Our robot cells sand filled and painted panels whose surfaces lie several millimetres off the programmed path.
We need a robot-carried orbital sander that presses with a set force and follows those errors itself.

1. Volume: 200 a year.
2. It mounts on a robot flange to ISO 9409-1-80-6-M8.
3. It takes our stock sanding pads: 150 mm across, 5/16-24 UNF stud, hook face, 0.15 kg with the disc. Our finishing recipe needs an orbit 5 mm across.
4. The spindle works at 6,500 rpm and reaches 10,000 rpm. It gives 1.65 N m continuously and 6 N m in short peaks.
5. The contact force can be set up to 150 N in any attitude, and stays within 15 N of the set value.
6. The sanding head travels at least 30 mm under force control, at up to 250 mm/s.
7. From the robot's face to the abrasive it measures at most 400 mm at full travel. Seen along the spindle it fits within 330 by 300 mm, without mating plugs and cables.
8. Mass: at most 12 kg.
9. Lifted off the work, the pad must not run up to the spindle's speed.
10. The cell supplies 400 V three-phase, 24 V DC, a CAN bus, and air at 6 bar (7 bar at most) through an 8 mm tube.
11. An emergency stop, or a failure of the tool's own control, must take away the contact force. An emergency stop must also take away the drive torque.
12. Fine sanding dust surrounds the tool all day and must stay out of its drive and guides.
13. Spindle bearings should last 4,000 hours at 6,500 rpm and 150 N.
14. Fitters must be able to look at the drive without taking the tool apart. No opening may let a finger reach it.

**Design reasoning**

**What the loads ask for**

The pad presses with 150 N. I take sideways drag as half of that, 75 N, turning with the orbit. The moving head weighs about 2.4 kg by estimate, so sanding overhead costs another 24 N. The force must be accurate to 15 N, so friction along the travel matters as much as strength.

**Three columns instead of one**

A single column of robot flange, motor, force actuator and head would measure 29 + 6 + 185 + 176 + 116 = 512 mm with the head only 9 mm out. The limit is 400 mm. So motor, spindle and actuator hang side by side from a 6 mm top plate.

The motor could ride on the moving head and drive it directly. It weighs 3.8 kg. A head of 6.2 kg weighs 61 N, and the spring that lifts it at a stop would have to pull with more than 61 + 11 = 72 N. Overhead at 6 bar, 295 − 150 − 61 − 72 − 11 = 1 N would be left to accelerate it at 0.2 m/s², against 42 N and 17.5 m/s² for 2.4 kg. Power leads would also cross the slide. The motor stays on the fixed side.

The actuator sits under the robot flange, 95 mm from the spindle. The two bellows then pass each other with 95 − 63.5 − 30 = 1.5 mm, which is tight.

**Pressing with 150 N**

A ball screw holds position, and its control would have to turn every surface error into force. An air cylinder gives force directly. Overhead it needs 174 N, and up to 68 N more against the lift spring, together 242 N. A 16 mm bore gives 201 mm² × 0.6 MPa = 121 N and a 20 mm bore 188 N, both too little. The 25 mm bore gives 295 N.

A proportional valve feeds it, and two sensors read the chamber pressures. A floating joint keeps side load off the rod.

Without air, the head's own 24 N would stay on work that lies below it. An extension spring beside the cylinder lifts it against this weight and about 11 N of friction. It has 9 N of initial tension and 0.62 N/mm. Stretched by 60 mm at the upper stop, it pulls with 9 + 0.62 × 60 = 46 N, and at full travel with 68 N. A 3 mm pin across a slot holds each end: the upper one is a closed eye that fits round its pin, the lower one an open hook.

**Keeping the offset head straight**

The pad pushes 104 mm beside the cylinder's rod, which gives 150 N × 104 mm = 15.6 N m. Drag acts 203 mm below the carriages and adds 75 N × 203 mm = 15.2 N m. The lift spring pulls 42 mm beside the rod and adds up to 68 N × 42 mm = 2.9 N m. Two size 12 rails carry two carriages each, 40 mm apart, so each carriage sees about 33.7 N m / (2 × 40 mm) = 421 N, plus a smaller share from twisting. Its rating is 2.84 kN. One carriage per rail would have to take these moments within its own 35 mm length.

A rubber ring on a dowel runs in a blind slot and ends the 35.5 mm travel. The piston still has 2 mm left at the top and 2.5 mm at the bottom.

**Torque across a changing gap**

On a plain sliding spline of 15 mm, 1.65 N m presses the flanks with 220 N. At a friction of 0.15 that is 33 N along the travel, twice the whole force tolerance. A ball spline rolls instead. At full extension its shaft still fills the 40 mm nut, with 2.5 mm to spare. A 0.5 mm spring-steel disc drives the nut and lets it tilt, so the spline does not fight the rails.

**From 6,000 to 10,000 rpm**

The servo motor is rated at 2.9 N m, 11 N m peak and 6,000 rpm. Coupled directly, it would miss 10,000 rpm. Pulleys of 40 and 24 teeth reach it and leave 2.9 × 24/40 = 1.74 N m, or 1.65 N m after 5% loss. The 15 mm HTD 5M belt pulls 1.65 N m / 19.1 mm = 86 N, where it is good for 270 N in steady work. The 6 N m peak pulls 314 N and must stay short.

A free pad needs only 75 N × 2.5 mm = 0.19 N m. The motor's size comes from the torque asked for.

**The orbiting head**

The drag acts far below the spindle bearings. With the lower pair 46 mm apart, one on each side of the lower plate, the bottom one carries 75 × 124/46 = 202 N. At 22 mm apart it would carry 423 N. This load runs round the outer rings and would make them creep in their sliding seats, so both bearings are of a creep-free type with O-rings.

The pad turns on a double-row bearing, 2.5 mm off centre in a steel eccentric. At 10,000 rpm the orbiting 0.22 kg pulls with 0.22 × 0.0025 × 1,047² = 600 N. A counterweight opposite the pad and a trim weight higher up balance it in two planes. A rubber lip rubs on the pad's backing and brakes its free rotation.

**Dust out, air through**

Rubber bellows close both sliding columns. At 250 mm/s the wide one displaces 113 cm² × 25 cm/s = 2.8 l/s. Through the 6 mm bore of one silencer elbow that is 100 m/s, or about 6 kPa and 68 N of false force. A mesh filter with a 12 mm bore therefore does most of the breathing. The slim bellows breathes through four 3 mm holes into the vented belt housing.

**Making 200 a year**

Plates, rings and housings are 6061, turned or milled; the plates and rings that show are anodised. Hollow shaft and pad spindle are 42CrMo4 with ground bearing seats. Eccentric and spacers are C45. Balance weights, spring disc, gaskets and buffer are laser-cut. Belt cover, cap and shroud are printed in PA12 powder, which needs no tool and allows their bosses and ribs. Only the bellows and the brake seal have moulds.

Motor, cylinder, lift spring, rails, spline, bearings, belt, pulleys, valve, sensors and fittings are bought.

**Leads and air**

No lead crosses the slide. One M12 socket brings 24 V and CAN to a board inside the wide bellows. Drillings in the head ring carry air to and from the valve, and two 4 mm tubes join valve and cylinder. The motor has its own two sockets.

**Assembly and service**

The actuator is built and leak-tested on its head ring. With the slide pushed up, a forked lever draws the lift spring's lower hook into its slot, and the pin goes in. The wide bellows then covers both pins with its cuffs. Upper bearings, motor, pulleys and belt go on the top plate, which is then clamped between robot flange and head ring. Spline, slim bellows and lower bearings follow. The lower plate has 0.3 mm of play each way on the actuator's foot, so the spindle centres it before its screws are tightened. Shroud, eccentric, pad and silencers come last.

The large pulley has no upper flange, so a belt slips on with both pulleys in place, and a jack screw tensions it. For a pad change, a flat 17 mm spanner holds the pad spindle.

**Check against the brief**

1. Volume: met by the processes chosen; not costed.
2. Robot flange: met. Two of the six bolts must be laid in with the belt cover off. The inspection cap stands 5 mm above the robot's face, 72 mm from its axis, so the wrist must be slim there.
3. Pad and orbit: met, 5/16-24 thread and 5 mm.
4. Speed: met, 10,000 rpm. Torque: to be tested over the speed range; the motor's ratings give 1.65 and 6 N m, with no margin on the continuous torque. If that falls short, the tool needs a stronger motor.
5. Force: 150 N met, with 295 N against 174 + 68 + 11 = 253 N at worst, friction included. The 15 N tolerance is to be tested; guide and bellows take about 11 N by estimate at full speed, and the control uses the measured travel to allow for the lift spring, whose pull changes by 68 − 46 = 22 N.
6. Travel: met, 35.5 mm. The 250 mm/s is to be tested.
7. Size: met, 353.5 mm at full travel and about 290 by 265 mm.
8. Mass: about 10.6 kg by estimate; to be weighed.
9. Pad braking: to be tested.
10. Supplies: met, with an inverter for the motor in the cell's cabinet; it is not part of the tool.
11. Stop: met by estimate, except for a false pressure reading. The valve rests open to exhaust, and its supply conducts only while the controller runs. How a running controller detects a false reading and cuts that supply has to be worked out before release. The lift spring then raises a hanging head with at least 46 − 24 − 11 = 11 N to spare; a spring 10% too weak still pulls with 41 N against 35 N. If it breaks, the head's own 24 N stays on work below it, so the spring's life is to be tested. At an emergency stop the inverter brakes the spindle, and cuts the torque after a set time even if it still turns; that time is to be tested. The tool has no brake of its own, so without the inverter the spindle coasts.
12. Dust: to be tested. The tool has no suction port, so the cell must clear the dust. The wide bellows draws in the cell's air, and its breather's plain mesh holds back only coarse dust. It needs a fine filter element, whose back pressure must be worked out as false force.
13. Bearing life: missed on a soft wrist; elsewhere at risk, and to be tested. I estimate 5,000 hours on a rigid robot, perhaps 2,000 on a soft wrist, and as little as 300 if the tool dwells at full force on a speed where the head sways. Each installation needs a run-up to find those speeds. The inverter is then set to skip them, and if 6,500 rpm is among them the head needs a stiffer mount. For a soft wrist the lower bearings must become the next size, 12 × 32 × 10, before release: a rating of 6.8 kN instead of 5.1 kN gives 2,000 × (6.8/5.1)³ = 4,700 hours, still by estimate. Their housing and its screw circle must then grow without widening the folds of the slim bellows, which have only 1.5 mm beside them. Collar, bearing cap, lower plate, shroud and the bellows' lower cuff have to be worked out anew with them. The model still has the smaller bearings and housing. The pad's own double-row bearing lasts about 3,000 hours at 10,000 rpm, also by estimate, and so at least 3,000 × 10,000/6,500 = 4,600 hours at 6,500 rpm. The belt loads the upper spindle bearing with (22 + 22)/22 = 2 times its pull on the shaft. For 4,000 hours that pull may average 220 N at most. The belt's tension isn't set yet: if the 314 N peak needs more, the upper bearings must grow too.
14. Inspection: the view is met, the finger guard missed with the cap off. One screw frees a cap, and the window under it has gaps of (20 − 9)/2 = 5.5 mm. For such slots ISO 13857 asks at least 10 mm to moving parts, but the small pulley's flange lies 4.4 mm below the cover's face. The gaps must become slots at most 4 mm wide, where 2 mm is enough.

design.py (build123d, millimetres) builds the pieces and their assembly, and ends with product, the parts list, where each made piece names the folder of its shop programs. Its other words: bodies: what moves as one, the first standing still; joins: how the copies of a body hold; joints: a tree, each at 0 in the pose drawn; stops: copies that meet at the end of a range; loops: pins that close a linkage; couples: gears, screws, belts and cables; springs: their two ends; cables: drawn only; order: each copy with the way it comes from, and how far; show: about six seconds of the product at work; stands: false if it is held, hung or bolted down; mounted: what a wall, door or bench holds; bends: pressed aside as the other moves; part_of: the larger machine; carries: the load of its use; yearly: how many are made in a year; spec: the ratings, loads, sizes and flows of such a product; drives: what moves each axis; tools: tool points with their payload. Part 1 of 4:

FILE: design.py
"""Orbital sander with pneumatic force control, for a robot's wrist.

A servo motor, a telescopic spindle and a force actuator hang side by side from one top plate.
The actuator moves only the lower plate and the sanding head; a ball spline with a floating nut takes the torque across the gap.
"""

import math

from build123d import *


# ---- Layout: the spindle stands at the origin; angles are from +x, heights from the abrasive's face
ARM, ARM_ANGLE = 95, 61  # spindle to the actuator and the robot's flange
BELT_ANGLE = 136  # direction of the top plate's long side
UNIT_ANGLE = 31  # direction from the guide to the valve, inside the actuator
STROKE, STROKE_IN = 35.5, 9  # all of the slide's travel, and what is left to the upper stop
STROKE_OUT = STROKE - STROKE_IN
THROW = 2.5  # half of the orbit
LOWER_Z, LOWER_T = 106, 10  # lower plate: underside, thickness
DECK_Z, DECK_T = 292, 6  # top plate: underside, thickness
FOOT_Z, DECK_TOP = LOWER_Z + LOWER_T, DECK_Z + DECK_T
LEAD = 0.5  # lead-in chamfer
PILOT_PLAY = 0.04  # comes off each pilot's diameter
EDGE_BREAK = 0.3  # on milled edges that a hand meets

# ---- Threads and standard parts
PITCH = {3: 0.5, 4: 0.7, 5: 0.8, 6: 1, 8: 1.25}
CLEAR = {3: 3.4, 4: 4.5, 5: 5.5, 6: 6.6}
COUNTERBORE = {3: 6, 5: 10, 6: 11}
SUNK_HEAD = {3: 6.72, 4: 8.96, 5: 11.2}  # ISO 10642
CAP_HEAD = {3: (5.5, 2.5), 4: (7, 3), 5: (8.5, 4), 6: (10, 5)}  # ISO 4762: head, key
BUTTON_HEAD = {3: (5.7, 2), 4: (7.6, 2.5), 5: (9.5, 3), 6: (10.5, 4)}  # ISO 7380: head, key
GAS_D, GAS_PITCH, GAS_CORE, GAS_L = 9.73, 0.907, 8.8, 6  # G1/8 air ports, ISO 228
BEARING_BORE, BEARING_D, BEARING_W, INNER_RING_D, OUTER_RING_BORE = 12, 28, 8, 17, 24  # 6001
PAD_BEARING_BORE, PAD_BEARING_D, PAD_BEARING_W, PAD_RING_BORE = 17, 40, 17.5, 35  # 3203: its two slanted rows act 23 apart
SPINDLE_BEARING = (BEARING_BORE, BEARING_D, BEARING_W, INNER_RING_D, OUTER_RING_BORE, 4.8, (0,))  # then the balls' size and rows
PAD_BEARING = (PAD_BEARING_BORE, PAD_BEARING_D, PAD_BEARING_W, 23.5, PAD_RING_BORE, 6.35, (-4, 4))
BEARING_SEAT, PAD_SEAT = BEARING_D + 0.01, PAD_BEARING_D + 0.01  # H7: every outer ring slides in by hand
CREEP_CORD, CREEP_GROOVE, CREEP_DEPTH, CREEP_SPAN = 1, 1.3, 0.8, 4.6  # two O-rings in the grooves of each lower outer ring
CREEP_LEAD_ANGLE = 30  # their lead-in in the lower housing and collar
JOURNAL, PAD_JOURNAL = BEARING_BORE + 0.01, PAD_BEARING_BORE + 0.01  # m5 under pressed inner rings
SLIP_FIT = BEARING_BORE - 0.02  # f7 under what slides on and is clamped
WAVE_D, WAVE_BORE, WAVE_T, WAVE_H = 27.6, 23, 0.3, 1.4  # 3.4 high when free; it loads a pair of spindle bearings with 40 N
GROOVE_D, GROOVE_W, CIRCLIP_T = 29.4, 1.3, 1.2  # DIN 472 28 x 1.2
SHAFT_GROOVE_D, SHAFT_GROOVE_W, SHAFT_CLIP_T = 16.2, 1.1, 1  # DIN 471 17 x 1
KEY_W, KEY_L, KEY_DEPTH, KEY_HUB = 4, 10, 2.5, 1.8  # DIN 6885 on a 12 shaft
END_THREAD = 11  # depth of the M5 thread in each shaft's end
END_WASHER_D, END_WASHER_T = 18, 4
LONG_SPACER, SHORT_SPACER = 14, 9
LOWER_SPACER = 38  # the lower bearings stand one on each side of the lower plate, for the pad's drag has a long lever
SPACER_COLLAR_D, SPACER_COLLAR_L = 27.5, 6  # keeps the long spacer in line until the shaft is in
BEARING_STACK, HOUSING_LIP = 2 * BEARING_W + LONG_SPACER, 2
UPPER_STACK_TOP = DECK_Z - HOUSING_LIP - WAVE_H

# ---- Belt drive, HTD 5M; x runs along the top plate's long side
BELT_PITCH, BELT_W, BELT_TEETH = 5, 15, 87  # good for 270 N in steady work; the rated torque pulls 86 N
BELT_BACK, BELT_LAND = 1.17, 0.57  # outside and inside the pitch line
BELT_TOOTH = [(0.55, 1.9), (1.0, 1.6), (1.35, 0.95), (1.55, 0)]  # half a tooth: along the belt, depth
SPINDLE_TEETH, MOTOR_TEETH, CENTRES = 24, 40, 136.91  # the distance suits the 435 belt
PULLEY_Z, PULLEY_FACE, PULLEY_FLANGE, PULLEY_RIM = UPPER_STACK_TOP + SHORT_SPACER, 16, 1, 2.5
PULLEY_H = PULLEY_FACE + 2 * PULLEY_FLANGE
PULLEY_HUB = PULLEY_H - END_WASHER_T - LEAD  # the end washer lies sunk in the small pulley
SET_SCREW_H, SET_SCREW_L = 6.5, 10  # M5 in the large pulley; the jack screw is the same
RECESS_DEPTH, SMALL_RECESS_D, LARGE_RECESS_D = 1.5, 46, 71  # room for the pulleys' flanges in the top plate
MOTOR_Y = -22
MOTOR_X = math.sqrt(CENTRES**2 - MOTOR_Y**2)
BELT_SKEW = math.degrees(math.asin(MOTOR_Y / CENTRES))

# ---- Servo motor: flange with an 80 spigot and a 100 bolt circle
MOTOR_SIDE, MOTOR_NOTCH, MOTOR_L = 90, 12, 185
MOTOR_SEAMS = (36.5, 135, 146.5, 174.5)  # from the flange's face
MOTOR_FLANGE_T, MOTOR_FLANGE_R, MOTOR_SPIGOT, MOTOR_SPIGOT_H, MOTOR_PCD = 6, 6, 80, 3, 100
MOTOR_SHAFT, MOTOR_SHAFT_L, MOTOR_SHOULDER = 14, 30, 4
MOTOR_KEY, MOTOR_KEY_L, MOTOR_KEY_DEPTH, MOTOR_KEY_HUB = 5, 20, 3, 2.3  # DIN 6885
MOTOR_SOCKET_X, MOTOR_SOCKET_DROP, MOTOR_BOX_H, MOTOR_WELL_D, MOTOR_WELL = 16, 163, 8, 18, 20  # M23 sockets on the rear side

# ---- Motor plate
MOTOR_PLATE_T, MOTOR_PLATE_W, MOTOR_PLATE_TAIL, MOTOR_PLATE_R = 16, 96, 63, 5
MOTOR_Z = DECK_Z - MOTOR_PLATE_T + MOTOR_FLANGE_T
POCKET_PLAY, HUB_HOLE, TENSION = 0.2, 34, 2  # the plate slides by TENSION each way
CLAMPS = [(-40, 20.5), (-42.5, -12), (52, 14), (52, -14)]  # from the motor's axis: two between the belt's runs, two beyond the large pulley
JACK_X, JACK_PIN_D, JACK_PIN_L, JACK_DROP = 50, 6, 14, 4.5  # a screw in the plate's tail pushes on a pin in the top plate
JACK_SLOT_W, JACK_SLOT_DEPTH = JACK_PIN_D + 0.2, JACK_PIN_L - DECK_T + LEAD
NOTCH_W = 8  # room for the cover's end screws

# ---- Top plate, cover and cap
NOSE_R, END_R, NECK_D = 26, 10, 62
DECK_END, DECK_BACK = MOTOR_X + MOTOR_PLATE_TAIL, MOTOR_Y - MOTOR_PLATE_W / 2
UNIT_AT = (ARM * math.cos(math.radians(ARM_ANGLE - BELT_ANGLE)), ARM * math.sin(math.radians(ARM_ANGLE - BELT_ANGLE)))
FAR_CORNERS = [(DECK_END - END_R, DECK_BACK + END_R, END_R), (DECK_END - END_R, NOSE_R - END_R, END_R)]
DECK_CORNERS = [(0, 0, NOSE_R), (*UNIT_AT, NECK_D / 2), *FAR_CORNERS]
COVER_CORNERS = [(0, 0, NOSE_R), (130, DECK_BACK + 20, 20), *FAR_CORNERS]  # its rear side clears the robot's flange
COVER_TOP, COVER_INSET = DECK_TOP + 22, 4
COVER_WALL, COVER_ROOF, COVER_BOSS = 3, 3, 8
ROOF_POSTS, ROOF_POST_D = [(MOTOR_X - 43, MOTOR_Y + 4), (MOTOR_X + 42, MOTOR_Y)], 6  # they keep the roof off the large pulley
GASKET_T, GASKET_GAP, LIMITER_D = 1.5, 1, 6  # collars round the screws, and the cap's rim, leave the foam that gap
COVER_Z = DECK_TOP + GASKET_GAP
COVER_H = COVER_TOP - COVER_Z
COVER_PILLAR = (33.5, 7.5)  # the first screw goes into a pillar between the belt's runs, clear of the slim bellows
FRONT_SCREW, REAR_SCREW, END_SCREWS = 58, 92, (8, -50)  # along each side of the cover
INSERT_D, INSERT_L = 4, 6  # M3 heat-set inserts
CAP_AT, CAP_D, CAP_H = (23, -3), 32, 12
WINDOW_D, SPOKE_W, CAP_HUB_D, CAP_HUB_H, CAP_SINK = 20, 3, 9, 6, 3.5  # spokes bar the window to a finger, and carry the cap's screw
CAP_GASKET_BORE, CAP_GASKET_D = 22, 28
BREATHER_AT = (49, 12.5)

# ---- Robot flange, ISO 9409-1-80-6-M8
FLANGE_D, FLANGE_T, NECK_H = 100, 12, 17
FLANGE_PCD, FLANGE_SLOT, FLANGE_SLOT_R, FLANGE_PIN, SPIGOT_D, SPIGOT_H = 80, 9, 2, 8, 50, 3.5
BOSS_D, BOSS_H = 16, 2
FLANGE_PILOT_D, FLANGE_PILOT_H, NECK_PCD, NECK_GRIP = 20, 9, 35, 19.5
NECK_DOWEL, NECK_DOWEL_ANGLE, NECK_DOWEL_DEPTH = 5, -45, 7
FLANGE_H = NECK_H + FLANGE_T + SPIGOT_H

# ---- Actuator: head ring and foot disc; x runs from the guide to the valve
RING_D, RING_H = 117, 22
RING_COLLAR_H, SEAT_D = 12, 109  # the bellows' seats
RING_T = RING_H + RING_COLLAR_H
CEILING = DECK_Z - RING_T
PORT_R, PORT_DROP, PORT_DEPTH = RING_D / 2 - 1, RING_H / 2, 21  # each port has a flat
BREATHE_ANGLE, EXHAUST_ANGLE = -41, -14
INLET_ANGLE, SOCKET_ANGLE, EARTH_ANGLE = -EXHAUST_ANGLE, 65, ARM_ANGLE - UNIT_ANGLE
AIR_R, AIR_D, BREATHE_R, BREATHE_D = 39, 4, 42, 8  # upright drillings under the ports
SOCKET_THREAD, SOCKET_PITCH, SOCKET_L, SOCKET_DEPTH = 16, 1.5, 15, 24  # M16 x 1.5 port
FILTER_THREAD, FILTER_PITCH, FILTER_CORE, FILTER_L, FILTER_BORE = 16.66, 1.337, 15.25, 8, 12  # G3/8, ISO 228: the wide bellows' main breather
FILTER_ANGLE, FILTER_WAY_R, FILTER_WAY_D = 90, 44, 14
WELL_R, WELL_D, WELL_DEPTH = 31, 16, 28  # the socket's lead comes down the well
EARTH_R, EARTH_SPOT_D, EARTH_SPOT, EARTH_WASHER_T = 48, 12, 0.5, 0.8  # a spot face, masked in anodising, takes the bonding strap
FOOT_D, FOOT_RIM, FOOT_H, FOOT_CHAMFER = 114, 5, 15, 2
FOOT_FLOOR, FOOT_POCKET, FOOT_PILOT_D, FOOT_PILOT_H, FOOT_PCD, FOOT_GRIP = 10, 104, 40, 3, 76, 4.8
PLATE_FLOAT = 0.6  # play of the lower plate on the foot's pilot, so that the spline centres it
FLOOR = FOOT_Z + FOOT_FLOOR
PLATE_NOSE_R, PLATE_TAIL_R = 22.5, 57
PLATE_CORNERS = [(0, 0, PLATE_NOSE_R), (ARM, 0, PLATE_TAIL_R)]

# ---- Inside the actuator
CYLINDER_X, CYLINDER_SIDE, CYLINDER_L, CYLINDER_TG, CYLINDER_PORT = 10.5, 39.5, 79, 26, 6  # ISO 21287, 25 x 40
ROD_OUT = 6 + 2 + STROKE_IN  # the piston stays 2 off its end
JOINT_L = CEILING - CYLINDER_L - ROD_OUT - FLOOR
JOINT_FLATS = 17  # a spanner holds the floating joint while its screw is tightened
SPRING_R, SPRING_ANGLE = 42.5, -82  # the lift spring raises the vented head: 46 N at the upper stop, 68 N at full travel
SPRING_D, SPRING_WIRE, SPRING_COILS, HOOK_WIRE = 16, 1.6, 37, 1.4  # its hooks are drawn a little thinner than its wire
SPRING_PIN, SPRING_PIN_L, SPRING_PIN_DEPTH, SPRING_PIN_R = 3, 20, 3, 34  # a pin across a slot holds each end; the wide bellows' cuffs cover the pins
HOOK_SLOT_L, HOOK_SLOT_W, HOOK_SLOT_DEPTH = 18, 4, 7
HOOK_R = (SPRING_D - SPRING_WIRE - HOOK_WIRE) / 2 + 0.02  # from the end coil to the pin's far side, with a trace of grip
SPRING_Z, SPRING_TOP = FLOOR - SPRING_PIN_DEPTH - SPRING_PIN / 2, CEILING + SPRING_PIN_DEPTH + SPRING_PIN / 2  # inside its hooks
FRAME_X, FRAME_T, FRAME_W, FRAME_L, LAND_H, FRAME_R = -20, 10, 84, 120, 1.5, 4  # the rails' seat lies at FRAME_X
FRAME_FRONT, FRAME_BACK, CHANNEL_W = FRAME_X - 8, FRAME_X + FRAME_T + 6, 72  # a rib along each edge makes it an H
FRAME_SCREW_Y, FRAME_DOWEL_Y, FRAME_GRIP, DOWEL_D, DOWEL_L = (10, 36), 19, 17, 4, 18
DOWEL_SLOT_L = 5  # the second dowel of each pair goes into a slot that points at the first
LEAD_NOTCH_Y, LEAD_NOTCH_W, LEAD_NOTCH_H = 27.5, 6, 7  # the read head's lead passes the frame here
RAIL_Y, RAIL_L, RAIL_PITCH = 21, 112, 25  # miniature size 12
RAIL_DROP = FRAME_L - RAIL_L / 2  # of its middle, under the ring
RAIL_W, RAIL_H, RAIL_SINK, GUIDE_H = 12, 8, 4.5, 13
CARRIAGE_W, CARRIAGE_L, CARRIAGE_HOLES, CARRIAGE_SPAN = 27, 34.7, (15, 20), 40  # two on each rail take the pad's offset as plain forces
CARRIAGE_Z = CEILING - RAIL_DROP + STROKE / 2 - STROKE_IN  # midway between the two
SLIDER_X = FRAME_X - GUIDE_H
SLIDER_T, SLIDER_W, SLIDER_L, SLIDER_R, SPINE_W, WING_T = 13, 71, 119, 10, 42, 5  # a thick spine between two thin wings
KEEL_T, KEEL_W, KEEL_H, KEEL_NECK_W, KEEL_L = 10.5, 28, 30, 14, 64  # a keel stiffens it between the rails, and narrows between the carriages
SLIDER_BACK, KEEL_X = SLIDER_X - SLIDER_T, SLIDER_X + KEEL_T
SLIDER_SCREW_X, SLIDER_SCREW_Y, SLIDER_DOWEL_Y = (SLIDER_X - SLIDER_T / 2, SLIDER_X + 5), 7.5, 17
POST_H, POST_D, POST_L, POST_OUT = 55, 10, 24, 7.5  # a dowel in the keel carries the buffer
BUFFER_D, BUFFER_T, STOP_SLOT_W, STOP_SLOT_DEPTH = 20, 6, 20.6, 7  # the ends of a blind slot in the frame are the stops
READER_DROP, READER_HOLES, SCALE_L = 45, 12, 42
VALVE_X, VALVE_T, VALVE_L, VALVE_SCREWS, VALVE_PORTS, SENSOR_Y = 38.5, 15, 62, 8, (42, 55), 8.5
BRACKET_Y, BRACKET_T, BRACKET_L, BRACKET_LEG, BRACKET_H, BRACKET_SCREW_Y = 21, 1.5, 48, 14, 58, 29.5
BRACKET_R, BRACKET_SCREWS, STANDOFF_D, STANDOFF_L = 2, 24, 4.2, 8
BOARD_X, BOARD_DROP, BOARD_W, BOARD_L, BOARD_T, BOARD_HOLES = 17, 53, 40, 70, 1.6, (32, 46)
BOARD_R, BOARD_HOLE_D, SOCKET_Y = 2, 3.2, BOARD_L / 2 - 3.5
SIGNAL_SOCKETS = [(-12, -SOCKET_Y, 0), (0, -SOCKET_Y, 0), (12, -SOCKET_Y, 0), (12, SOCKET_Y, 180)]  # valve, two pressures, stroke
SUPPLY_SOCKET = (-2, SOCKET_Y, 180)
VALVE_PINS, SENSOR_PINS, SIGNAL_PINS, SUPPLY_PINS = 5, 3, 4, 6  # each kind of lead has a plug of its own

# ---- Push-in elbows: thread, its length, hexagon, its height, axis over the seat, knee, body, reach, tube, the tube's depth
EXHAUST_ELBOW = (GAS_D, GAS_L, 14, 7, 18.5, 12.5, 19, 34, 10, 19.5)
INLET_ELBOW = (GAS_D, GAS_L, 13, 5, 15, 11, 15, 23.5, 8, 13)
SMALL_ELBOW = (5, 4, 8, 3, 9, 6.5, 8.5, 16, 4, 10)
SILENCER_D, SILENCER_L, SILENCER_CAP, STEM_D, STEM_L = 19, 55, 4, 10, 24
BREATHER_L, BREATHER_STOP = 26.5, 10

# ---- Bellows: radius at the cuff, the root and the crest, folds, crest's width, tie's width and its place from each end
FOLD, BELLOWS_WALL, CUFF_GRIP, TIE_BITE = 12.6, 2, 0.04, 0.3
SLIM = (24, 23.3, 30, 12, 3.8, 4.8, 5)
WIDE = (SEAT_D / 2 + BELLOWS_WALL, 56.5, 63.5, 10, 3.2, 7.6, 5.2)
SLIM_L, WIDE_Z = DECK_Z - FOOT_Z, FOOT_Z + FOOT_RIM
WIDE_L = DECK_Z - RING_H - WIDE_Z

# ---- Spindle column
HOUSING_D, HOUSING_PCD, HOUSING_PILOT_D, HOUSING_PILOT_H, HOUSING_THROAT = 44, 36, 24, 4, 20
UPPER_L, UPPER_COLLAR, UPPER_BODY_D, VENT_D, VENT_PCD = 38, 17, 34, 3, 38
LOWER_L, COLLAR_H, COLLAR_LIP, CAP_T, CAP_BORE = 35, 15, 3, 3, 18
LOWER_SEAT_L, LOWER_THROAT = 12, 18  # the throat keeps the lower spacer in line until the shaft is in
LOWER_PILOT_D, LOWER_PILOT_H = BEARING_D, LOWER_T + 3  # it passes the lower plate, and centres the collar by its bearing seat
HOUSING_BOTTOM = LOWER_Z - LOWER_L
SPLINE_D, SPLINE_L, SPLINE_GROOVE = 15, 91, 1.5
NUT_Z, NUT_D, NUT_L, NUT_FLANGE_D, NUT_FLANGE_T, NUT_FLATS, NUT_PCD = 150, 24, 40, 38, 6, 24.5, 31
FLEX_T, FLEX_BORE, FLEX_HOLE, FLEX_GAP = 0.5, 25, 3.2, 0.5  # a spring disc drives the nut and lets it tilt
FLEX_Z = NUT_Z + NUT_FLANGE_T + FLEX_GAP
HOLLOW_Z = FLEX_Z + FLEX_T + FLEX_GAP
HOLLOW_D, HOLLOW_FLANGE, HOLLOW_BORE, HOLLOW_DEPTH, HOLLOW_CONE = 29, 12, 17, 75, (80, 95)
NUT_LAND, NUT_ROOM, CROSS_SLOT_W, CROSS_SLOT_H = 2.5, 25, 8, 3.5  # only a short land centres the nut; a slot clears its screws' heads
HOLLOW_SHOULDER = UPPER_STACK_TOP - BEARING_STACK - HOLLOW_Z
HOLLOW_L = PULLEY_Z + PULLEY_HUB - 1 - HOLLOW_Z
HOLLOW_KEY = HOLLOW_L - 1.5 - KEY_L / 2

# ---- Orbital head
SPLINE_Z = FOOT_Z + COLLAR_H - COLLAR_LIP
LOWER_STACK_BOTTOM = SPLINE_Z - 2 * BEARING_W - LOWER_SPACER
ECCENTRIC_Z, ECCENTRIC_D, ECCENTRIC_H, BOWL_D, BOWL_H, HUB_D = 22, 42, 35, 54, 20, 22  # the bowl holds the pad's bearing
ECCENTRIC_L = LOWER_STACK_BOTTOM - SHORT_SPACER - ECCENTRIC_Z
RELIEF_D, RELIEF_DEPTH = 26, 28
SHAFT_END = ECCENTRIC_Z + RELIEF_DEPTH + 0.5
SPLINE_KEY = SHAFT_END + 7.5
WEIGHT_T, TRIM_BORE, TRIM_PCD, TRIM_SCREW_ANGLE = 3, 25, 35, 25
RETAINER_D, RETAINER_PCD, RETAINER_ANGLES = 58, 47, (75, 180, 285)  # the counterweight is a full ring, and keeps the bearing in
COUNTERWEIGHT_R, COUNTERWEIGHT_ANGLE, TRIM_WEIGHT_R, TRIM_ANGLE = 37, 55, 26, 60  # they balance the orbiting pad in two planes
PAD_D, PAD_H, BACKING_D, BACKING_T, DISC_T, HOOK_T = 150, 12.5, 131, 3, 0.8, 1.8
PAD_HUB_D, PAD_HUB_Z, PAD_SHOULDER_D = 20, 14, 22
STUD_D, STUD_PITCH, STUD_CORE, STUD_L = 7.94, 1.058, 6.9, 11  # 5/16-24 UNF
HEX_AF, HEX_H = 17, ECCENTRIC_Z - WEIGHT_T - PAD_HUB_Z  # all of it lies below the counterweight, for a flat spanner under the seal's lip

# ---- Shroud and brake seal
SKIRT_D, SKIRT_Z, SKIRT_TOP, CONE_TOP, SEAM_Z, SHROUD_D, SHOULDER_D = 113, 26, 33, 60, 71.5, 71, 50
SHROUD_WALL, WEB_T, WEB_BORE, LAP_L, SHROUD_PLAY = 2.2, 3, 24, 4, 0.3
WEB_Z = HOUSING_BOTTOM - CAP_T - WEB_T
RIBS, RIB_T, RIB_ANGLE, RIB_TOP = 6, 4, 34, 70
SEAL_D, SEAL_WAIST, SEAL_PIPS = 107, 93, 24
SEAL_SEAT, SEAL_GRIP, SEAL_BEAD, SEAL_LIP = 85, 3.5, 0.8, 0.9  # the pad bends the lip back by SEAL_LIP
LUGS, LUG_REACH, LUG_W, LUG_H = 3, 1.5, 5, 2  # they keep the seal from turning with the pad

LOW, HIGH = (Align.CENTER, Align.CENTER, Align.MIN), (Align.CENTER, Align.CENTER, Align.MAX)


# ---- Helpers

def polar(r, angle, centre=(0, 0)):
    return centre[0] + r * math.cos(math.radians(angle)), centre[1] + r * math.sin(math.radians(angle))


def bolt_circle(pcd, count, start=0, centre=(0, 0)):
    return [polar(pcd / 2, start + 360 * k / count, centre) for k in range(count)]


def grid(dx, dy, centre=(0, 0)):
    return [(centre[0] + i * dx / 2, centre[1] + j * dy / 2) for i, j in ((1, 1), (-1, 1), (-1, -1), (1, -1))]


def side_normal(a, b):
    """Outward direction of the straight side that runs anticlockwise from circle a to circle b."""
    return math.degrees(math.atan2(b[1] - a[1], b[0] - a[0]) - math.acos((a[2] - b[2]) / math.dist(a[:2], b[:2])))


def taut(corners, grow=0):
    """The outline that lies taut round circles (x, y, r), listed anticlockwise."""
    with BuildSketch() as sketch:
        with BuildLine():
            for before, here, after in zip(corners[-1:] + corners, corners, corners[1:] + corners[:1]):
                start, end = side_normal(before, here), side_normal(here, after)
                CenterArc(here[:2], here[2] + grow, start, (end - start) % 360)
                Line(polar(here[2] + grow, end, here), polar(after[2] + grow, end, after))
        make_face()
    return sketch.sketch


def broken(corners):
    """The points of a half section (r, z); a third number is that corner's chamfer."""
    points = []
    for before, here, after in zip(corners[-1:] + corners, corners, corners[1:] + corners[:1]):
        for other in (before, after) if len(here) > 2 else ():
            share = here[2] / math.dist(here[:2], other[:2])
            points.append((here[0] + (other[0] - here[0]) * share, here[1] + (other[1] - here[1]) * share))
        if len(here) == 2:
            points.append(here)
    return points


def half_section(corners):
    with BuildSketch(Plane.XZ) as sketch:
        with BuildLine():
            Polyline(broken(corners), close=True)
        make_face()
    return sketch.sketch


def top(z):
    return Plane.XY.offset(z)


def under(z):
    return Plane((0, 0, z), x_dir=(1, 0, 0), z_dir=(0, 0, -1))


def on(face, points):
    """Places on a level face that looks up or down, from the piece's x and y."""
    return [Location(Plane((x, y, face.origin.Z), x_dir=face.x_dir, z_dir=face.z_dir)) for x, y in points]


def facing(axis, points):
    return [Location(Plane(point, z_dir=axis)) for point in points]


def drill(places, d, depth):
    with Locations(*places):
        Cylinder(d / 2, depth, align=HIGH, mode=Mode.SUBTRACT)


def tap(places, d, depth):
    """Blind metric threads; the core hole goes three pitches deeper."""
    drill(places, d, depth)
    drill(places, d - PITCH[d], depth + 3 * PITCH[d])


def counterbore(places, d, sink, depth):
    drill(places, CLEAR[d], depth)
    drill(places, COUNTERBORE[d], sink)


def countersink(places, d, depth):
    drill(places, CLEAR[d], depth)
    with Locations(*places):
        Cone(CLEAR[d] / 2, SUNK_HEAD[d] / 2, (SUNK_HEAD[d] - CLEAR[d]) / 2, align=HIGH, mode=Mode.SUBTRACT)


def lead_in(places, d):
    with Locations(*places):
        Cone(d / 2, d / 2 + LEAD, LEAD, align=HIGH, mode=Mode.SUBTRACT)


def dowel_slot(centre, z):
    """It lies along y: the dowel in it clocks the piece, and the other dowel alone sets the place along y."""
    with BuildSketch(top(z)) as slot:
        with Locations(centre):
            SlotOverall(DOWEL_SLOT_L, DOWEL_D, rotation=90)
    return slot.sketch


def keyseat(r, z, width, length, depth):
    """A closed keyway in a shaft, toward +x."""
    with BuildSketch(Plane.YZ.offset(r - depth)) as slot:
        with Locations((0, z)):
            SlotOverall(length, width, rotation=90)
    extrude(slot.sketch, amount=depth, mode=Mode.SUBTRACT)


def keyway(bore, width, depth, z, length):
    with Locations((0, 0, z)):
        Box(bore / 2 + depth, width, length, align=(Align.MIN, Align.CENTER, Align.MIN), mode=Mode.SUBTRACT)


def spring_seat(z, way_in):
    """A slot for one end of the lift spring, and the hole for the pin across it."""
    with BuildSketch(top(z)) as slot:
        with Locations(polar(SPRING_R, SPRING_ANGLE)):
            SlotOverall(HOOK_SLOT_L, HOOK_SLOT_W, rotation=SPRING_ANGLE + 90)
    extrude(slot.sketch, amount=way_in * HOOK_SLOT_DEPTH, mode=Mode.SUBTRACT)
    drill([radial(SPRING_ANGLE, SEAT_D / 2 + LEAD, z + way_in * SPRING_PIN_DEPTH)], SPRING_PIN, SEAT_D / 2 + 2 * LEAD - SPRING_PIN_R)


def hexagon(across, z=0):
    with BuildSketch(top(z)) as sketch:
        RegularPolygon(across / 2, 6, major_radius=False)
    return sketch.sketch


def radial(angle, r, z):
    """A place whose z points outward at that angle, and whose x points down."""
    return Rot(0, 0, angle) * Pos(r, 0, z) * Rot(0, 90, 0)


# ---- Patterns that two pieces share

REAR_NORMAL = side_normal(*COVER_CORNERS[:2])
RIM_SCREWS = [
    (FRONT_SCREW, NOSE_R - COVER_INSET), polar(REAR_SCREW, REAR_NORMAL + 90, polar(NOSE_R - COVER_INSET, REAR_NORMAL)),
    *[(DECK_END - COVER_INSET, y) for y in END_SCREWS],
]
COVER_SCREWS = [COVER_PILLAR, *RIM_SCREWS]
JACK_PIN = (MOTOR_X + JACK_X, MOTOR_Y)
DECK_CLAMPS = [(MOTOR_X + x, MOTOR_Y + y) for x, y in CLAMPS]
MOTOR_SCREWS = bolt_circle(MOTOR_PCD, 4, 45)
HOUSING_SCREWS, SHROUD_SCREWS, VENTS = bolt_circle(HOUSING_PCD, 4, 45), bolt_circle(HOUSING_PCD, 4), bolt_circle(VENT_PCD, 4)
NECK_SCREWS, NECK_PIN = bolt_circle(NECK_PCD, 4), polar(NECK_PCD / 2, NECK_DOWEL_ANGLE)
DECK_NECK_SCREWS = bolt_circle(NECK_PCD, 4, UNIT_ANGLE - BELT_ANGLE, UNIT_AT)
DECK_NECK_PIN = polar(NECK_PCD / 2, NECK_DOWEL_ANGLE + UNIT_ANGLE - BELT_ANGLE, UNIT_AT)
FLANGE_SLOTS = [ARM_ANGLE - UNIT_ANGLE + 60 * k for k in range(6)]
FRAME_SCREWS = [(FRAME_X + FRAME_T / 2, side * y) for side in (1, -1) for y in FRAME_SCREW_Y]
FRAME_DOWELS = [(FRAME_X + FRAME_T / 2, side * FRAME_DOWEL_Y) for side in (1, -1)]
CYLINDER_SCREWS = grid(CYLINDER_TG, CYLINDER_TG, (CYLINDER_X, 0))
VALVE_HOLES = [(VALVE_X + side * VALVE_SCREWS / 2, 0) for side in (1, -1)]
AIR_HOLES = [polar(AIR_R, angle) for angle in (EXHAUST_ANGLE, INLET_ANGLE)]
AIR_PORTS = (BREATHE_ANGLE, EXHAUST_ANGLE, INLET_ANGLE)
EARTH_AT, FILTER_WAY = polar(EARTH_R, EARTH_ANGLE), polar(FILTER_WAY_R, FILTER_ANGLE)
RAIL_HOLES = [(k - 2) * RAIL_PITCH for k in range(5)]
RAIL_SCREWS = [(side * RAIL_Y, along - RAIL_DROP) for side in (1, -1) for along in RAIL_HOLES]  # y, and z from the ring
READER_SCREWS = [(0, side * READER_HOLES / 2 - READER_DROP) for side in (1, -1)]
BRACKET_HOLES = [(BRACKET_SCREW_Y, side * BRACKET_SCREWS / 2 - BOARD_DROP) for side in (1, -1)]
STANDOFF_HOLES = grid(*BOARD_HOLES, (BOARD_X - FRAME_X - FRAME_T, 0))  # x and z on the bracket
CARRIAGES = [(side * RAIL_Y, CARRIAGE_Z + end * CARRIAGE_SPAN / 2) for side in (1, -1) for end in (-1, 1)]  # y and z
CARRIAGE_SCREWS = [p for y, z in CARRIAGES for p in grid(*CARRIAGE_HOLES[::-1], (y, z - FLOOR))]  # y, and z from the foot
SLIDER_SCREWS = [(x, side * SLIDER_SCREW_Y) for x in SLIDER_SCREW_X for side in (1, -1)]
SLIDER_DOWELS = [(SLIDER_SCREW_X[0], side * SLIDER_DOWEL_Y) for side in (1, -1)]
STOP_SLOT_Z = FLOOR + POST_H + STROKE_IN - STROKE / 2 - CEILING
FOOT_SCREWS = bolt_circle(FOOT_PCD, 4, 45)
PLATE_SCREWS = bolt_circle(FOOT_PCD, 4, 45 + UNIT_ANGLE - ARM_ANGLE, (ARM, 0))
NUT_SCREWS, HOLLOW_SCREWS = bolt_circle(NUT_PCD, 2), bolt_circle(NUT_PCD, 2, 90)
WEIGHT_SCREWS = [polar(TRIM_PCD / 2, side * TRIM_SCREW_ANGLE) for side in (1, -1)]
COUNTERWEIGHT_SCREWS = [polar(RETAINER_PCD / 2, angle) for angle in RETAINER_ANGLES]


# ---- The fixed side

FLANGE_SECTION = [
    (0, -FLANGE_PILOT_H), ((FLANGE_PILOT_D - PILOT_PLAY) / 2, -FLANGE_PILOT_H, LEAD), ((FLANGE_PILOT_D - PILOT_PLAY) / 2, 0), (NECK_D / 2, 0, 0.3), (NECK_D / 2, NECK_H),
    (FLANGE_D / 2, NECK_H, 1), (FLANGE_D / 2, NECK_H + FLANGE_T, 1), ((SPIGOT_D - PILOT_PLAY) / 2, NECK_H + FLANGE_T), ((SPIGOT_D - PILOT_PLAY) / 2, FLANGE_H, LEAD),
    (BOSS_D / 2, FLANGE_H), (BOSS_D / 2, FLANGE_H + BOSS_H, LEAD), (0, FLANGE_H + BOSS_H),
]


def flange_outline():
    with BuildSketch() as outline:
        Circle(FLANGE_D / 2)
        with PolarLocations(FLANGE_PCD / 2, 6, FLANGE_SLOTS[0]):
            Circle(FLANGE_SLOT / 2, mode=Mode.SUBTRACT)
            Rectangle(FLANGE_D / 2, FLANGE_SLOT, align=(Align.MIN, Align.CENTER), mode=Mode.SUBTRACT)
        fillet([v for v in outline.vertices() if math.hypot(v.X, v.Y) > FLANGE_D / 2 - 0.1 and abs(v.Y) > 0.1], FLANGE_SLOT_R)
    return outline.sketch


def make_robot_flange():
    """Six M8 x 20 flange bolts with small heads (ISO 4162) are laid into its slots, two of them with the belt cover off.

    A 10 mm ring spanner then reaches all six with the cover on. The edges of slots and counterbores are broken.
    """
    with BuildPart() as flange:
        revolve(half_section(FLANGE_SECTION), Axis.Z)
        extrude(flange_outline(), amount=2 * FLANGE_H, both=True, mode=Mode.INTERSECT)
        drill(on(top(NECK_H + FLANGE_T), [(FLANGE_PCD / 2, 0)]), FLANGE_PIN, FLANGE_T)
        counterbore(on(top(FLANGE_H), NECK_SCREWS), 6, FLANGE_H - NECK_GRIP, FLANGE_H)
        drill(on(under(0), [NECK_PIN]), NECK_DOWEL, NECK_DOWEL_DEPTH + 1)
    return flange.part


def tension_slots():
    """The motor slides in them to tension the belt."""
    with BuildSketch() as slots:
        with Locations((MOTOR_X, MOTOR_Y)):
            SlotCenterToCenter(2 * TENSION, HUB_HOLE)
        with Locations(*DECK_CLAMPS):
            SlotCenterToCenter(2 * TENSION, CLEAR[5])
    return slots.sketch


def large_recess():
    with BuildSketch() as recess:
        with Locations((MOTOR_X, MOTOR_Y)):
            SlotCenterToCenter(2 * TENSION, LARGE_RECESS_D)
    return recess.sketch


DECK_BORES = (((0, 0), HOUSING_PILOT_D, RECESS_DEPTH), (UNIT_AT, FLANGE_PILOT_D, 0))  # place, diameter, and how far its mouth is sunk


def make_top_plate():
    face = top(DECK_T)
    with BuildPart() as plate:
        extrude(taut(DECK_CORNERS), amount=DECK_T)
        drill(on(face, [(0, 0)]), SMALL_RECESS_D, RECESS_DEPTH)
        extrude(face * large_recess(), amount=-RECESS_DEPTH, mode=Mode.SUBTRACT)
        for centre, d, sunk in DECK_BORES:
            drill(on(face, [centre]), d, DECK_T)
            lead_in(on(top(DECK_T - sunk), [centre]) + on(under(0), [centre]), d)
        countersink(on(top(DECK_T - RECESS_DEPTH), HOUSING_SCREWS), 4, DECK_T)
        drill(on(face, VENTS), VENT_D, DECK_T)
        drill(on(face, DECK_NECK_SCREWS), CLEAR[6], DECK_T)
        drill(on(face, [DECK_NECK_PIN]), NECK_DOWEL, DECK_T)
        drill(on(face, [JACK_PIN]), JACK_PIN_D, DECK_T)
        drill(on(face, COVER_SCREWS), CLEAR[3], DECK_T)
        drill(on(face, [BREATHER_AT]), GAS_D, DECK_T)
        extrude(tension_slots(), amount=DECK_T, mode=Mode.SUBTRACT)
    return plate.part


def motor_plate_outline():
    with BuildSketch() as outline:
        with Locations(((MOTOR_PLATE_TAIL - MOTOR_PLATE_W / 2) / 2, 0)):
            RectangleRounded(MOTOR_PLATE_TAIL + MOTOR_PLATE_W / 2, MOTOR_PLATE_W, MOTOR_PLATE_R)
        with Locations(*[(MOTOR_PLATE_TAIL, y - MOTOR_Y) for y in END_SCREWS]):
            SlotCenterToCenter(2 * (COVER_INSET + TENSION), NOTCH_W, mode=Mode.SUBTRACT)
    return outline.sketch


def motor_pocket():
    """The motor's flange lies flush in it."""
    with BuildSketch() as pocket:
        RectangleRounded(MOTOR_SIDE + 2 * POCKET_PLAY, MOTOR_SIDE + 2 * POCKET_PLAY, MOTOR_FLANGE_R + POCKET_PLAY)
    return pocket.sketch


def jack_slot():
    with BuildSketch(top(MOTOR_PLATE_T)) as slot:
        with Locations((JACK_X, 0)):
            SlotCenterToCenter(2 * TENSION, JACK_SLOT_W)
    return slot.sketch


JACK_MOUTH, JACK_THREAD = (MOTOR_PLATE_TAIL, 0, MOTOR_PLATE_T - JACK_DROP), MOTOR_PLATE_TAIL - JACK_X - TENSION


def make_motor_plate():
    with BuildPart() as plate:
        extrude(motor_plate_outline(), amount=MOTOR_PLATE_T)
        extrude(motor_pocket(), amount=MOTOR_FLANGE_T, mode=Mode.SUBTRACT)
        drill(on(under(MOTOR_FLANGE_T), [(0, 0)]), MOTOR_SPIGOT, MOTOR_SPIGOT_H + LEAD)
        lead_in(on(under(MOTOR_FLANGE_T), [(0, 0)]), MOTOR_SPIGOT)
        for points, d in (([(0, 0)], HUB_HOLE), (MOTOR_SCREWS, 6), (CLAMPS, 5)):
            drill(on(top(MOTOR_PLATE_T), points), d, MOTOR_PLATE_T)
        extrude(jack_slot(), amount=-JACK_SLOT_DEPTH, mode=Mode.SUBTRACT)
        drill(facing((1, 0, 0), [JACK_MOUTH]), 5, JACK_THREAD)
    return plate.part


def cover_hollow():
    with BuildSketch() as hollow:
        add(taut(COVER_CORNERS, -COVER_WALL))
        wall = hollow.wire()
        with Locations(*RIM_SCREWS):
            Circle(COVER_BOSS / 2, mode=Mode.SUBTRACT)
        fillet([v for v in hollow.vertices() if wall.distance_to(v) < 0.01 and min(math.dist((v.X, v.Y), p) for p in RIM_SCREWS) < COVER_BOSS / 2 + 0.1], 2)
    return hollow.sketch


def make_belt_cover():
    with BuildPart() as cover:
        extrude(taut(COVER_CORNERS), amount=COVER_H)
        fillet(cover.faces().sort_by(Axis.Z)[-1].edges(), 0.8)
        extrude(cover_hollow(), amount=COVER_H - COVER_ROOF, mode=Mode.SUBTRACT)
        with Locations(COVER_PILLAR):
            Cylinder(COVER_BOSS / 2, COVER_H, align=LOW)
        with Locations(*COVER_SCREWS):
            Cylinder(LIMITER_D / 2, GASKET_GAP, align=HIGH)
        with Locations(*on(top(COVER_H), ROOF_POSTS)):
            Cylinder(ROOF_POST_D / 2, COVER_H + GASKET_GAP, align=HIGH)
        with BuildSketch(top(COVER_H)):
            with Locations(CAP_AT):
                Circle(WINDOW_D / 2)
                Circle(CAP_HUB_D / 2, mode=Mode.SUBTRACT)
                for angle in (0, 90):
                    Rectangle(2 * WINDOW_D, SPOKE_W, rotation=angle, mode=Mode.SUBTRACT)
        extrude(amount=-COVER_ROOF, mode=Mode.SUBTRACT)
        with Locations((*CAP_AT, COVER_H)):
            Cylinder(CAP_HUB_D / 2, CAP_HUB_H, align=LOW)
        drill(on(under(-GASKET_GAP), COVER_SCREWS) + on(top(COVER_H + CAP_HUB_H), [CAP_AT]), INSERT_D, INSERT_L + 1.5)
    return cover.part


def make_cover_gasket():
    with BuildPart() as gasket:
        extrude(taut(COVER_CORNERS), amount=GASKET_T)
        extrude(cover_hollow(), amount=GASKET_T, mode=Mode.SUBTRACT)
        drill(on(top(GASKET_T), RIM_SCREWS), LIMITER_D, GASKET_T)
    return gasket.part


def make_cover_cap():
    """Closes the window through which the belt and the small pulley are inspected. It is screwed to the window's hub."""
    r, roof, bore, recess = CAP_D / 2, CAP_H - 2, CAP_GASKET_BORE / 2, CAP_GASKET_D / 2 + 0.2
    socket, mouth = CAP_HUB_D / 2 + 0.3, CAP_HUB_H - 2
    with BuildPart() as cap:
        revolve(half_section([
            (r - 0.4, 0), (r - 0.4, 4.8), (r + 0.2, 5.4), (r - 0.4, CAP_H, 0.8), (0, CAP_H),
            (0, CAP_HUB_H), (socket, CAP_HUB_H), (socket, mouth, LEAD), (socket + 2, mouth), (socket + 2, roof),
            (r - 2.4, roof), (r - 2.4, 5), (bore, GASKET_GAP + 1), (bore, GASKET_GAP), (recess, GASKET_GAP), (recess, 0),
        ]), Axis.Z)
        counterbore(on(top(CAP_H), [(0, 0)]), 3, CAP_SINK, CAP_H)
    return cap.part


def make_cap_gasket():
    with BuildPart() as gasket:
        Cylinder(CAP_GASKET_D / 2, GASKET_T, align=LOW)
        drill(on(top(GASKET_T), [(0, 0)]), CAP_GASKET_BORE, GASKET_T)
    return gasket.part


RING_PILOT_DEPTH, RING_DOWEL_DEPTH = FLANGE_PILOT_H - DECK_T + 1, DOWEL_L / 2 + 1
RING_SECTION = [(0, -RING_T), (SEAT_D / 2, -RING_T, 1), (SEAT_D / 2, -RING_H), (RING_D / 2, -RING_H, LEAD), (RING_D / 2, 0, LEAD), (FLANGE_PILOT_D / 2, 0, LEAD), (FLANGE_PILOT_D / 2, -RING_PILOT_DEPTH), (0, -RING_PILOT_DEPTH)]
NECK_THREAD, CYLINDER_THREAD, VALVE_THREAD, EARTH_THREAD, GAS_THREAD, SOCKET_TAPPED, FILTER_TAPPED = 11.5, 12.5, 9, 9, 8, 17.5, 10.5  # depths


def make_head_ring():
    """The actuator's head and air manifold; its origin lies in its top face. The edges of the ports' flats are broken."""
    with BuildPart() as ring:
        revolve(half_section(RING_SECTION), Axis.Z)
        with Locations(*[radial(angle, PORT_R, -PORT_DROP) for angle in (*AIR_PORTS, SOCKET_ANGLE, FILTER_ANGLE)]):
            Box(RING_T, RING_T, 2, align=LOW, mode=Mode.SUBTRACT)
        ports = [radial(angle, PORT_R, -PORT_DROP) for angle in AIR_PORTS]
        drill(ports, GAS_D, GAS_THREAD)
        drill(ports, GAS_CORE, PORT_DEPTH)
        drill([radial(SOCKET_ANGLE, PORT_R, -PORT_DROP)], SOCKET_THREAD, SOCKET_TAPPED)
        drill([radial(SOCKET_ANGLE, PORT_R, -PORT_DROP)], SOCKET_THREAD - SOCKET_PITCH, SOCKET_DEPTH)
        drill([radial(FILTER_ANGLE, PORT_R, -PORT_DROP)], FILTER_THREAD, FILTER_TAPPED)
        drill([radial(FILTER_ANGLE, PORT_R, -PORT_DROP)], FILTER_CORE, PORT_DEPTH)
        tap(on(top(0), NECK_SCREWS), 6, NECK_THREAD)
        drill(on(top(0), [EARTH_AT]), EARTH_SPOT_D, EARTH_SPOT)
        tap(on(top(-EARTH_SPOT), [EARTH_AT]), 4, EARTH_THREAD)
        drill(on(top(0), [NECK_PIN]), NECK_DOWEL, NECK_DOWEL_DEPTH + 1)
        counterbore(on(top(0), FRAME_SCREWS), 5, RING_T - FRAME_GRIP, RING_T)
        ceiling = under(-RING_T)
        drill(on(ceiling, FRAME_DOWELS[:1]), DOWEL_D, RING_DOWEL_DEPTH)
        extrude(dowel_slot(FRAME_DOWELS[1], -RING_T), amount=RING_DOWEL_DEPTH, mode=Mode.SUBTRACT)
        tap(on(ceiling, CYLINDER_SCREWS), 4, CYLINDER_THREAD)
        tap(on(ceiling, VALVE_HOLES), 3, VALVE_THREAD)
        drill(on(ceiling, AIR_HOLES), AIR_D, RING_T - PORT_DROP)
        drill(on(ceiling, [polar(BREATHE_R, BREATHE_ANGLE)]), BREATHE_D, RING_T - PORT_DROP)
        drill(on(ceiling, [FILTER_WAY]), FILTER_WAY_D, RING_T - PORT_DROP)
        drill(on(ceiling, [polar(WELL_R, SOCKET_ANGLE)]), WELL_D, WELL_DEPTH)
        spring_seat(-RING_T, 1)
    return ring.part


FRAME_THREAD, SOLE_THREAD = 9.5, 13  # depths of the M5 in the ends of guide frame and slider


def frame_outline():
    with BuildSketch(Plane.YZ.offset(FRAME_FRONT)) as outline:
        Rectangle(FRAME_W, FRAME_L, align=(Align.CENTER, Align.MAX))
        fillet(outline.vertices().group_by(Axis.Y)[0], FRAME_R)
    return outline.sketch


def stop_slot():
    with BuildSketch(Plane.YZ.offset(FRAME_X - LAND_H)) as slot:
        with Locations((0, STOP_SLOT_Z)):
            SlotOverall(STROKE + BUFFER_D, STOP_SLOT_W, rotation=90)
    return slot.sketch


def make_guide_frame():
    """Hangs from the head ring. The land between the rails is the shoulder of both."""
    land, hanging = FRAME_X - LAND_H, (Align.MIN, Align.CENTER, Align.MAX)
    with BuildPart() as frame:
        extrude(frame_outline(), amount=FRAME_BACK - FRAME_FRONT)
        for start, end in ((FRAME_FRONT, FRAME_X), (FRAME_X + FRAME_T, FRAME_BACK)):
            with Locations((start, 0, 0)):
                Box(end - start, CHANNEL_W, FRAME_L, align=hanging, mode=Mode.SUBTRACT)
        with Locations((land, 0, 0)):
            Box(LAND_H, 2 * RAIL_Y - RAIL_W, FRAME_L, align=hanging)
        with Locations((FRAME_X, LEAD_NOTCH_Y, 0)):
            Box(FRAME_T, LEAD_NOTCH_W, LEAD_NOTCH_H, align=hanging, mode=Mode.SUBTRACT)
        extrude(stop_slot(), amount=STOP_SLOT_DEPTH, mode=Mode.SUBTRACT)
        drill(facing((-1, 0, 0), [(land, y, z) for y, z in RAIL_SCREWS + READER_SCREWS + BRACKET_HOLES]), 3, LAND_H + FRAME_T)
        tap(on(top(0), FRAME_SCREWS), 5, FRAME_THREAD)
        drill(on(top(0), FRAME_DOWELS), DOWEL_D, DOWEL_L / 2)
    return frame.part


def make_stop_buffer():
    with BuildPart() as buffer:
        Cylinder(BUFFER_D / 2, BUFFER_T, align=LOW)
        drill(on(top(BUFFER_T), [(0, 0)]), POST_D - 0.4, BUFFER_T)  # stretched over its post
    return buffer.part


def make_board_bracket():
    """Its origin is the outer corner of its bend, at half height."""
    with BuildPart() as bracket:
        with BuildSketch() as angle:
            Polygon((0, 0), (BRACKET_L, 0), (BRACKET_L, BRACKET_T), (BRACKET_T, BRACKET_T), (BRACKET_T, BRACKET_LEG), (0, BRACKET_LEG), align=None)
            fillet(angle.vertices().sort_by_distance((BRACKET_T, BRACKET_T, 0))[0], BRACKET_T)
            fillet(angle.vertices().sort_by_distance((0, 0, 0))[0], 2 * BRACKET_T)
        extrude(amount=BRACKET_H / 2, both=True)
        fillet(bracket.edges().filter_by(Axis.Y).group_by(Axis.X)[-1] + bracket.edges().filter_by(Axis.X).group_by(Axis.Y)[-1], BRACKET_R)
        drill(facing((-1, 0, 0), [(0, y - BRACKET_Y, z + BOARD_DROP) for y, z in BRACKET_HOLES]), CLEAR[3], BRACKET_T)
        drill(facing((0, -1, 0), [(x, 0, z) for x, z in STANDOFF_HOLES]), STANDOFF_D, BRACKET_T)
    return bracket.part


def make_control_board():
    with BuildPart() as board:
        with BuildSketch():
            RectangleRounded(BOARD_W, BOARD_L, BOARD_R)
            with GridLocations(*BOARD_HOLES, 2, 2):
                Circle(BOARD_HOLE_D / 2, mode=Mode.SUBTRACT)
        extrude(amount=BOARD_T)
    return board.part

# ---- The moving side

def slider_outline():
    spine, wide, middle = SPINE_W / 2, SLIDER_W / 2, CARRIAGE_Z - FLOOR
    reach = CARRIAGE_SPAN / 2 + CARRIAGE_HOLES[0] / 2 + 6
    half = [(spine, 0), (spine, middle - reach - 16), (wide, middle - reach), (wide, middle + reach), (spine / 2, SLIDER_L)]
    with BuildSketch(Plane.YZ.offset(SLIDER_BACK)) as outline:
        Polygon(*half, *[(-y, z) for y, z in half[::-1]], align=None)
        fillet(outline.vertices().filter_by(lambda v: v.Y > 0), SLIDER_R)
    return outline.sketch


def keel_outline():
    wide, neck = KEEL_W / 2, KEEL_NECK_W / 2
    half = [(wide, 0), (wide, KEEL_H), (neck, KEEL_H + wide - neck), (neck, KEEL_L)]
    with BuildSketch(Plane.YZ.offset(SLIDER_X)) as outline:
        Polygon(*half, *[(-y, z) for y, z in half[::-1]], align=None)
        fillet(outline.vertices().filter_by(lambda v: 0 < v.Y < KEEL_L), SLIDER_R)
        fillet(outline.vertices().group_by(Axis.Y)[-1], neck - 1)
    return outline.sketch


def make_slider():
    with BuildPart() as slider:
        extrude(slider_outline(), amount=SLIDER_T)
        extrude(keel_outline(), amount=KEEL_T)
        with Locations(*[(SLIDER_BACK, side * (SPINE_W + SLIDER_W) / 2, 0) for side in (1, -1)]):
            Box(SLIDER_T - WING_T, SLIDER_W, SLIDER_L, align=(Align.MIN, Align.CENTER, Align.MIN), mode=Mode.SUBTRACT)
        counterbore(facing((-1, 0, 0), [(SLIDER_BACK, y, z) for y, z in CARRIAGE_SCREWS]), 3, SLIDER_T - WING_T, SLIDER_T)
        drill(facing((1, 0, 0), [(KEEL_X, 0, POST_H)]), POST_D, POST_L - POST_OUT)
        tap(on(under(0), SLIDER_SCREWS), 5, SOLE_THREAD)
        drill(on(under(0), SLIDER_DOWELS), DOWEL_D, DOWEL_L / 2)
    return slider.part


FOOT_SECTION = [
    (0, -FOOT_PILOT_H), ((FOOT_PILOT_D - PILOT_PLAY) / 2, -FOOT_PILOT_H, LEAD), ((FOOT_PILOT_D - PILOT_PLAY) / 2, 0), (FOOT_D / 2, 0, FOOT_CHAMFER), (FOOT_D / 2, FOOT_RIM, 0.3),
    (SEAT_D / 2, FOOT_RIM), (SEAT_D / 2, FOOT_H, 1), (FOOT_POCKET / 2, FOOT_H), (FOOT_POCKET / 2, FOOT_FLOOR), (0, FOOT_FLOOR),
]


def make_foot_disc():
    """It is screwed on in the open; the wide bellows is then stretched over its chamfered rim."""
    through = FOOT_FLOOR + FOOT_PILOT_H
    with BuildPart() as foot:
        revolve(half_section(FOOT_SECTION), Axis.Z)
        drill(on(under(0), FOOT_SCREWS), 6, FOOT_FLOOR)
        drill(on(under(0), SLIDER_DOWELS[:1]), DOWEL_D, FOOT_FLOOR)
        extrude(dowel_slot(SLIDER_DOWELS[1], 0), amount=FOOT_FLOOR, mode=Mode.SUBTRACT)
        counterbore(on(under(0), SLIDER_SCREWS), 5, FOOT_FLOOR - FOOT_GRIP, FOOT_FLOOR)
        counterbore(on(under(-FOOT_PILOT_H), [(CYLINDER_X, 0)]), 6, through / 2, through)
        spring_seat(FOOT_FLOOR, -1)
    return foot.part


def make_lower_plate():
    face = top(LOWER_T)
    with BuildPart() as plate:
        extrude(taut(PLATE_CORNERS), amount=LOWER_T)
        drill(on(face, [(0, 0)]), LOWER_PILOT_D, LOWER_T)
        drill(on(face, [(ARM, 0)]), FOOT_PILOT_D + PLATE_FLOAT, FOOT_PILOT_H + LEAD)
        lead_in(on(face, [(0, 0)]) + on(under(0), [(0, 0)]), LOWER_PILOT_D)
        lead_in(on(face, [(ARM, 0)]), FOOT_PILOT_D + PLATE_FLOAT)
        drill(on(face, HOUSING_SCREWS), CLEAR[4], LOWER_T)
        drill(on(face, PLATE_SCREWS), CLEAR[6], LOWER_T)
    return plate.part


def bellows_outside(sizes, length):
    """The outer line of a bellows, from its lower end up. Two beads on each cuff keep the tie in place."""
    cuff_r, root, crest, folds, flat, tie, tie_at = sizes
    start = (length - folds * FOLD) / 2
    cuff = [(cuff_r, 0)]
    for z in (tie_at - tie / 2 - 1.1, tie_at + tie / 2 + 0.1):
        cuff += [(cuff_r, z), (cuff_r + 0.7, z + 0.2), (cuff_r + 0.7, z + 0.8), (cuff_r, z + 1)]
    cuff.append((cuff_r, start + LEAD))
    waves = []
    for k in range(folds):
        middle = start + (k + 0.5) * FOLD
        waves += [(root, middle - FOLD / 2 + LEAD), (crest, middle - flat / 2), (crest, middle + flat / 2), (root, middle + FOLD / 2 - LEAD)]
    return cuff, waves[1:-1], [(r, length - z) for r, z in cuff[::-1]]


def bellows_inside(sizes, length):
    low, waves, high = bellows_outside(sizes, length)
    return [(r - BELLOWS_WALL - CUFF_GRIP, z) for r, z in (low[0], low[-1], *waves, high[0], high[-1])]


def bellows(sizes, length):
    low, waves, high = bellows_outside(sizes, length)
    with BuildPart() as boot:
        with BuildSketch(Plane.XZ) as wall:
            Polygon(*low, *waves, *high, *bellows_inside(sizes, length)[::-1], align=None)
            fillet(wall.vertices().group_by(Axis.X)[-1], 1)
        revolve(axis=Axis.Z)
    return boot.part


def make_slim_bellows():
    return bellows(SLIM, SLIM_L)


def make_wide_bellows():
    return bellows(WIDE, WIDE_L)


# ---- The spindle

PILOT_R, LOWER_PILOT_R = (HOUSING_PILOT_D - PILOT_PLAY) / 2, (LOWER_PILOT_D - PILOT_PLAY) / 2
HOUSING_HEAD = [(BEARING_SEAT / 2, -HOUSING_LIP), (HOUSING_THROAT / 2, -HOUSING_LIP), (HOUSING_THROAT / 2, HOUSING_PILOT_H), (PILOT_R, HOUSING_PILOT_H, LEAD), (PILOT_R, 0), (HOUSING_D / 2, 0, 0.3)]
UPPER_SECTION = [*HOUSING_HEAD, (HOUSING_D / 2, -UPPER_COLLAR, 1), (UPPER_BODY_D / 2, -UPPER_COLLAR), (UPPER_BODY_D / 2, -UPPER_L, LEAD), (BEARING_SEAT / 2, -UPPER_L, LEAD)]
LOWER_MOUTH_R = BEARING_SEAT / 2 + LEAD * math.tan(math.radians(CREEP_LEAD_ANGLE))
LOWER_SECTION = [
    (BEARING_SEAT / 2, LOWER_SEAT_L - LOWER_L), (LOWER_THROAT / 2, LOWER_SEAT_L - LOWER_L), (LOWER_THROAT / 2, LOWER_PILOT_H, LEAD), (LOWER_PILOT_R, LOWER_PILOT_H, LEAD), (LOWER_PILOT_R, 0),
    (HOUSING_D / 2, 0, 0.3), (HOUSING_D / 2, -LOWER_L, LEAD), (LOWER_MOUTH_R, -LOWER_L), (BEARING_SEAT / 2, LEAD - LOWER_L),
]
UPPER_GROOVE = UPPER_STACK_TOP - BEARING_STACK - GROOVE_W - DECK_Z
HOUSING_THREAD, CAP_THREAD = 11.5, 7  # depths


def make_upper_housing():
    """Holds the hollow shaft's bearings: the lower one lies on a circlip, the upper one floats under a wave washer. It is the slim bellows' upper collar."""
    with BuildPart() as housing:
        revolve(half_section(UPPER_SECTION), Axis.Z)
        drill(on(under(UPPER_GROOVE), [(0, 0)]), GROOVE_D, GROOVE_W)
        tap(on(top(0), HOUSING_SCREWS), 4, HOUSING_THREAD)
        drill(on(top(0), VENTS), VENT_D, UPPER_COLLAR)  # the bellows breathes into the belt's housing
    return housing.part


def make_lower_housing():
    """Holds the bearing next to the eccentric, which floats on a wave washer."""
    with BuildPart() as housing:
        revolve(half_section(LOWER_SECTION), Axis.Z)
        tap(on(top(0), HOUSING_SCREWS), 4, HOUSING_THREAD)
        tap(on(under(-LOWER_L), HOUSING_SCREWS + SHROUD_SCREWS), 3, CAP_THREAD)
    return housing.part
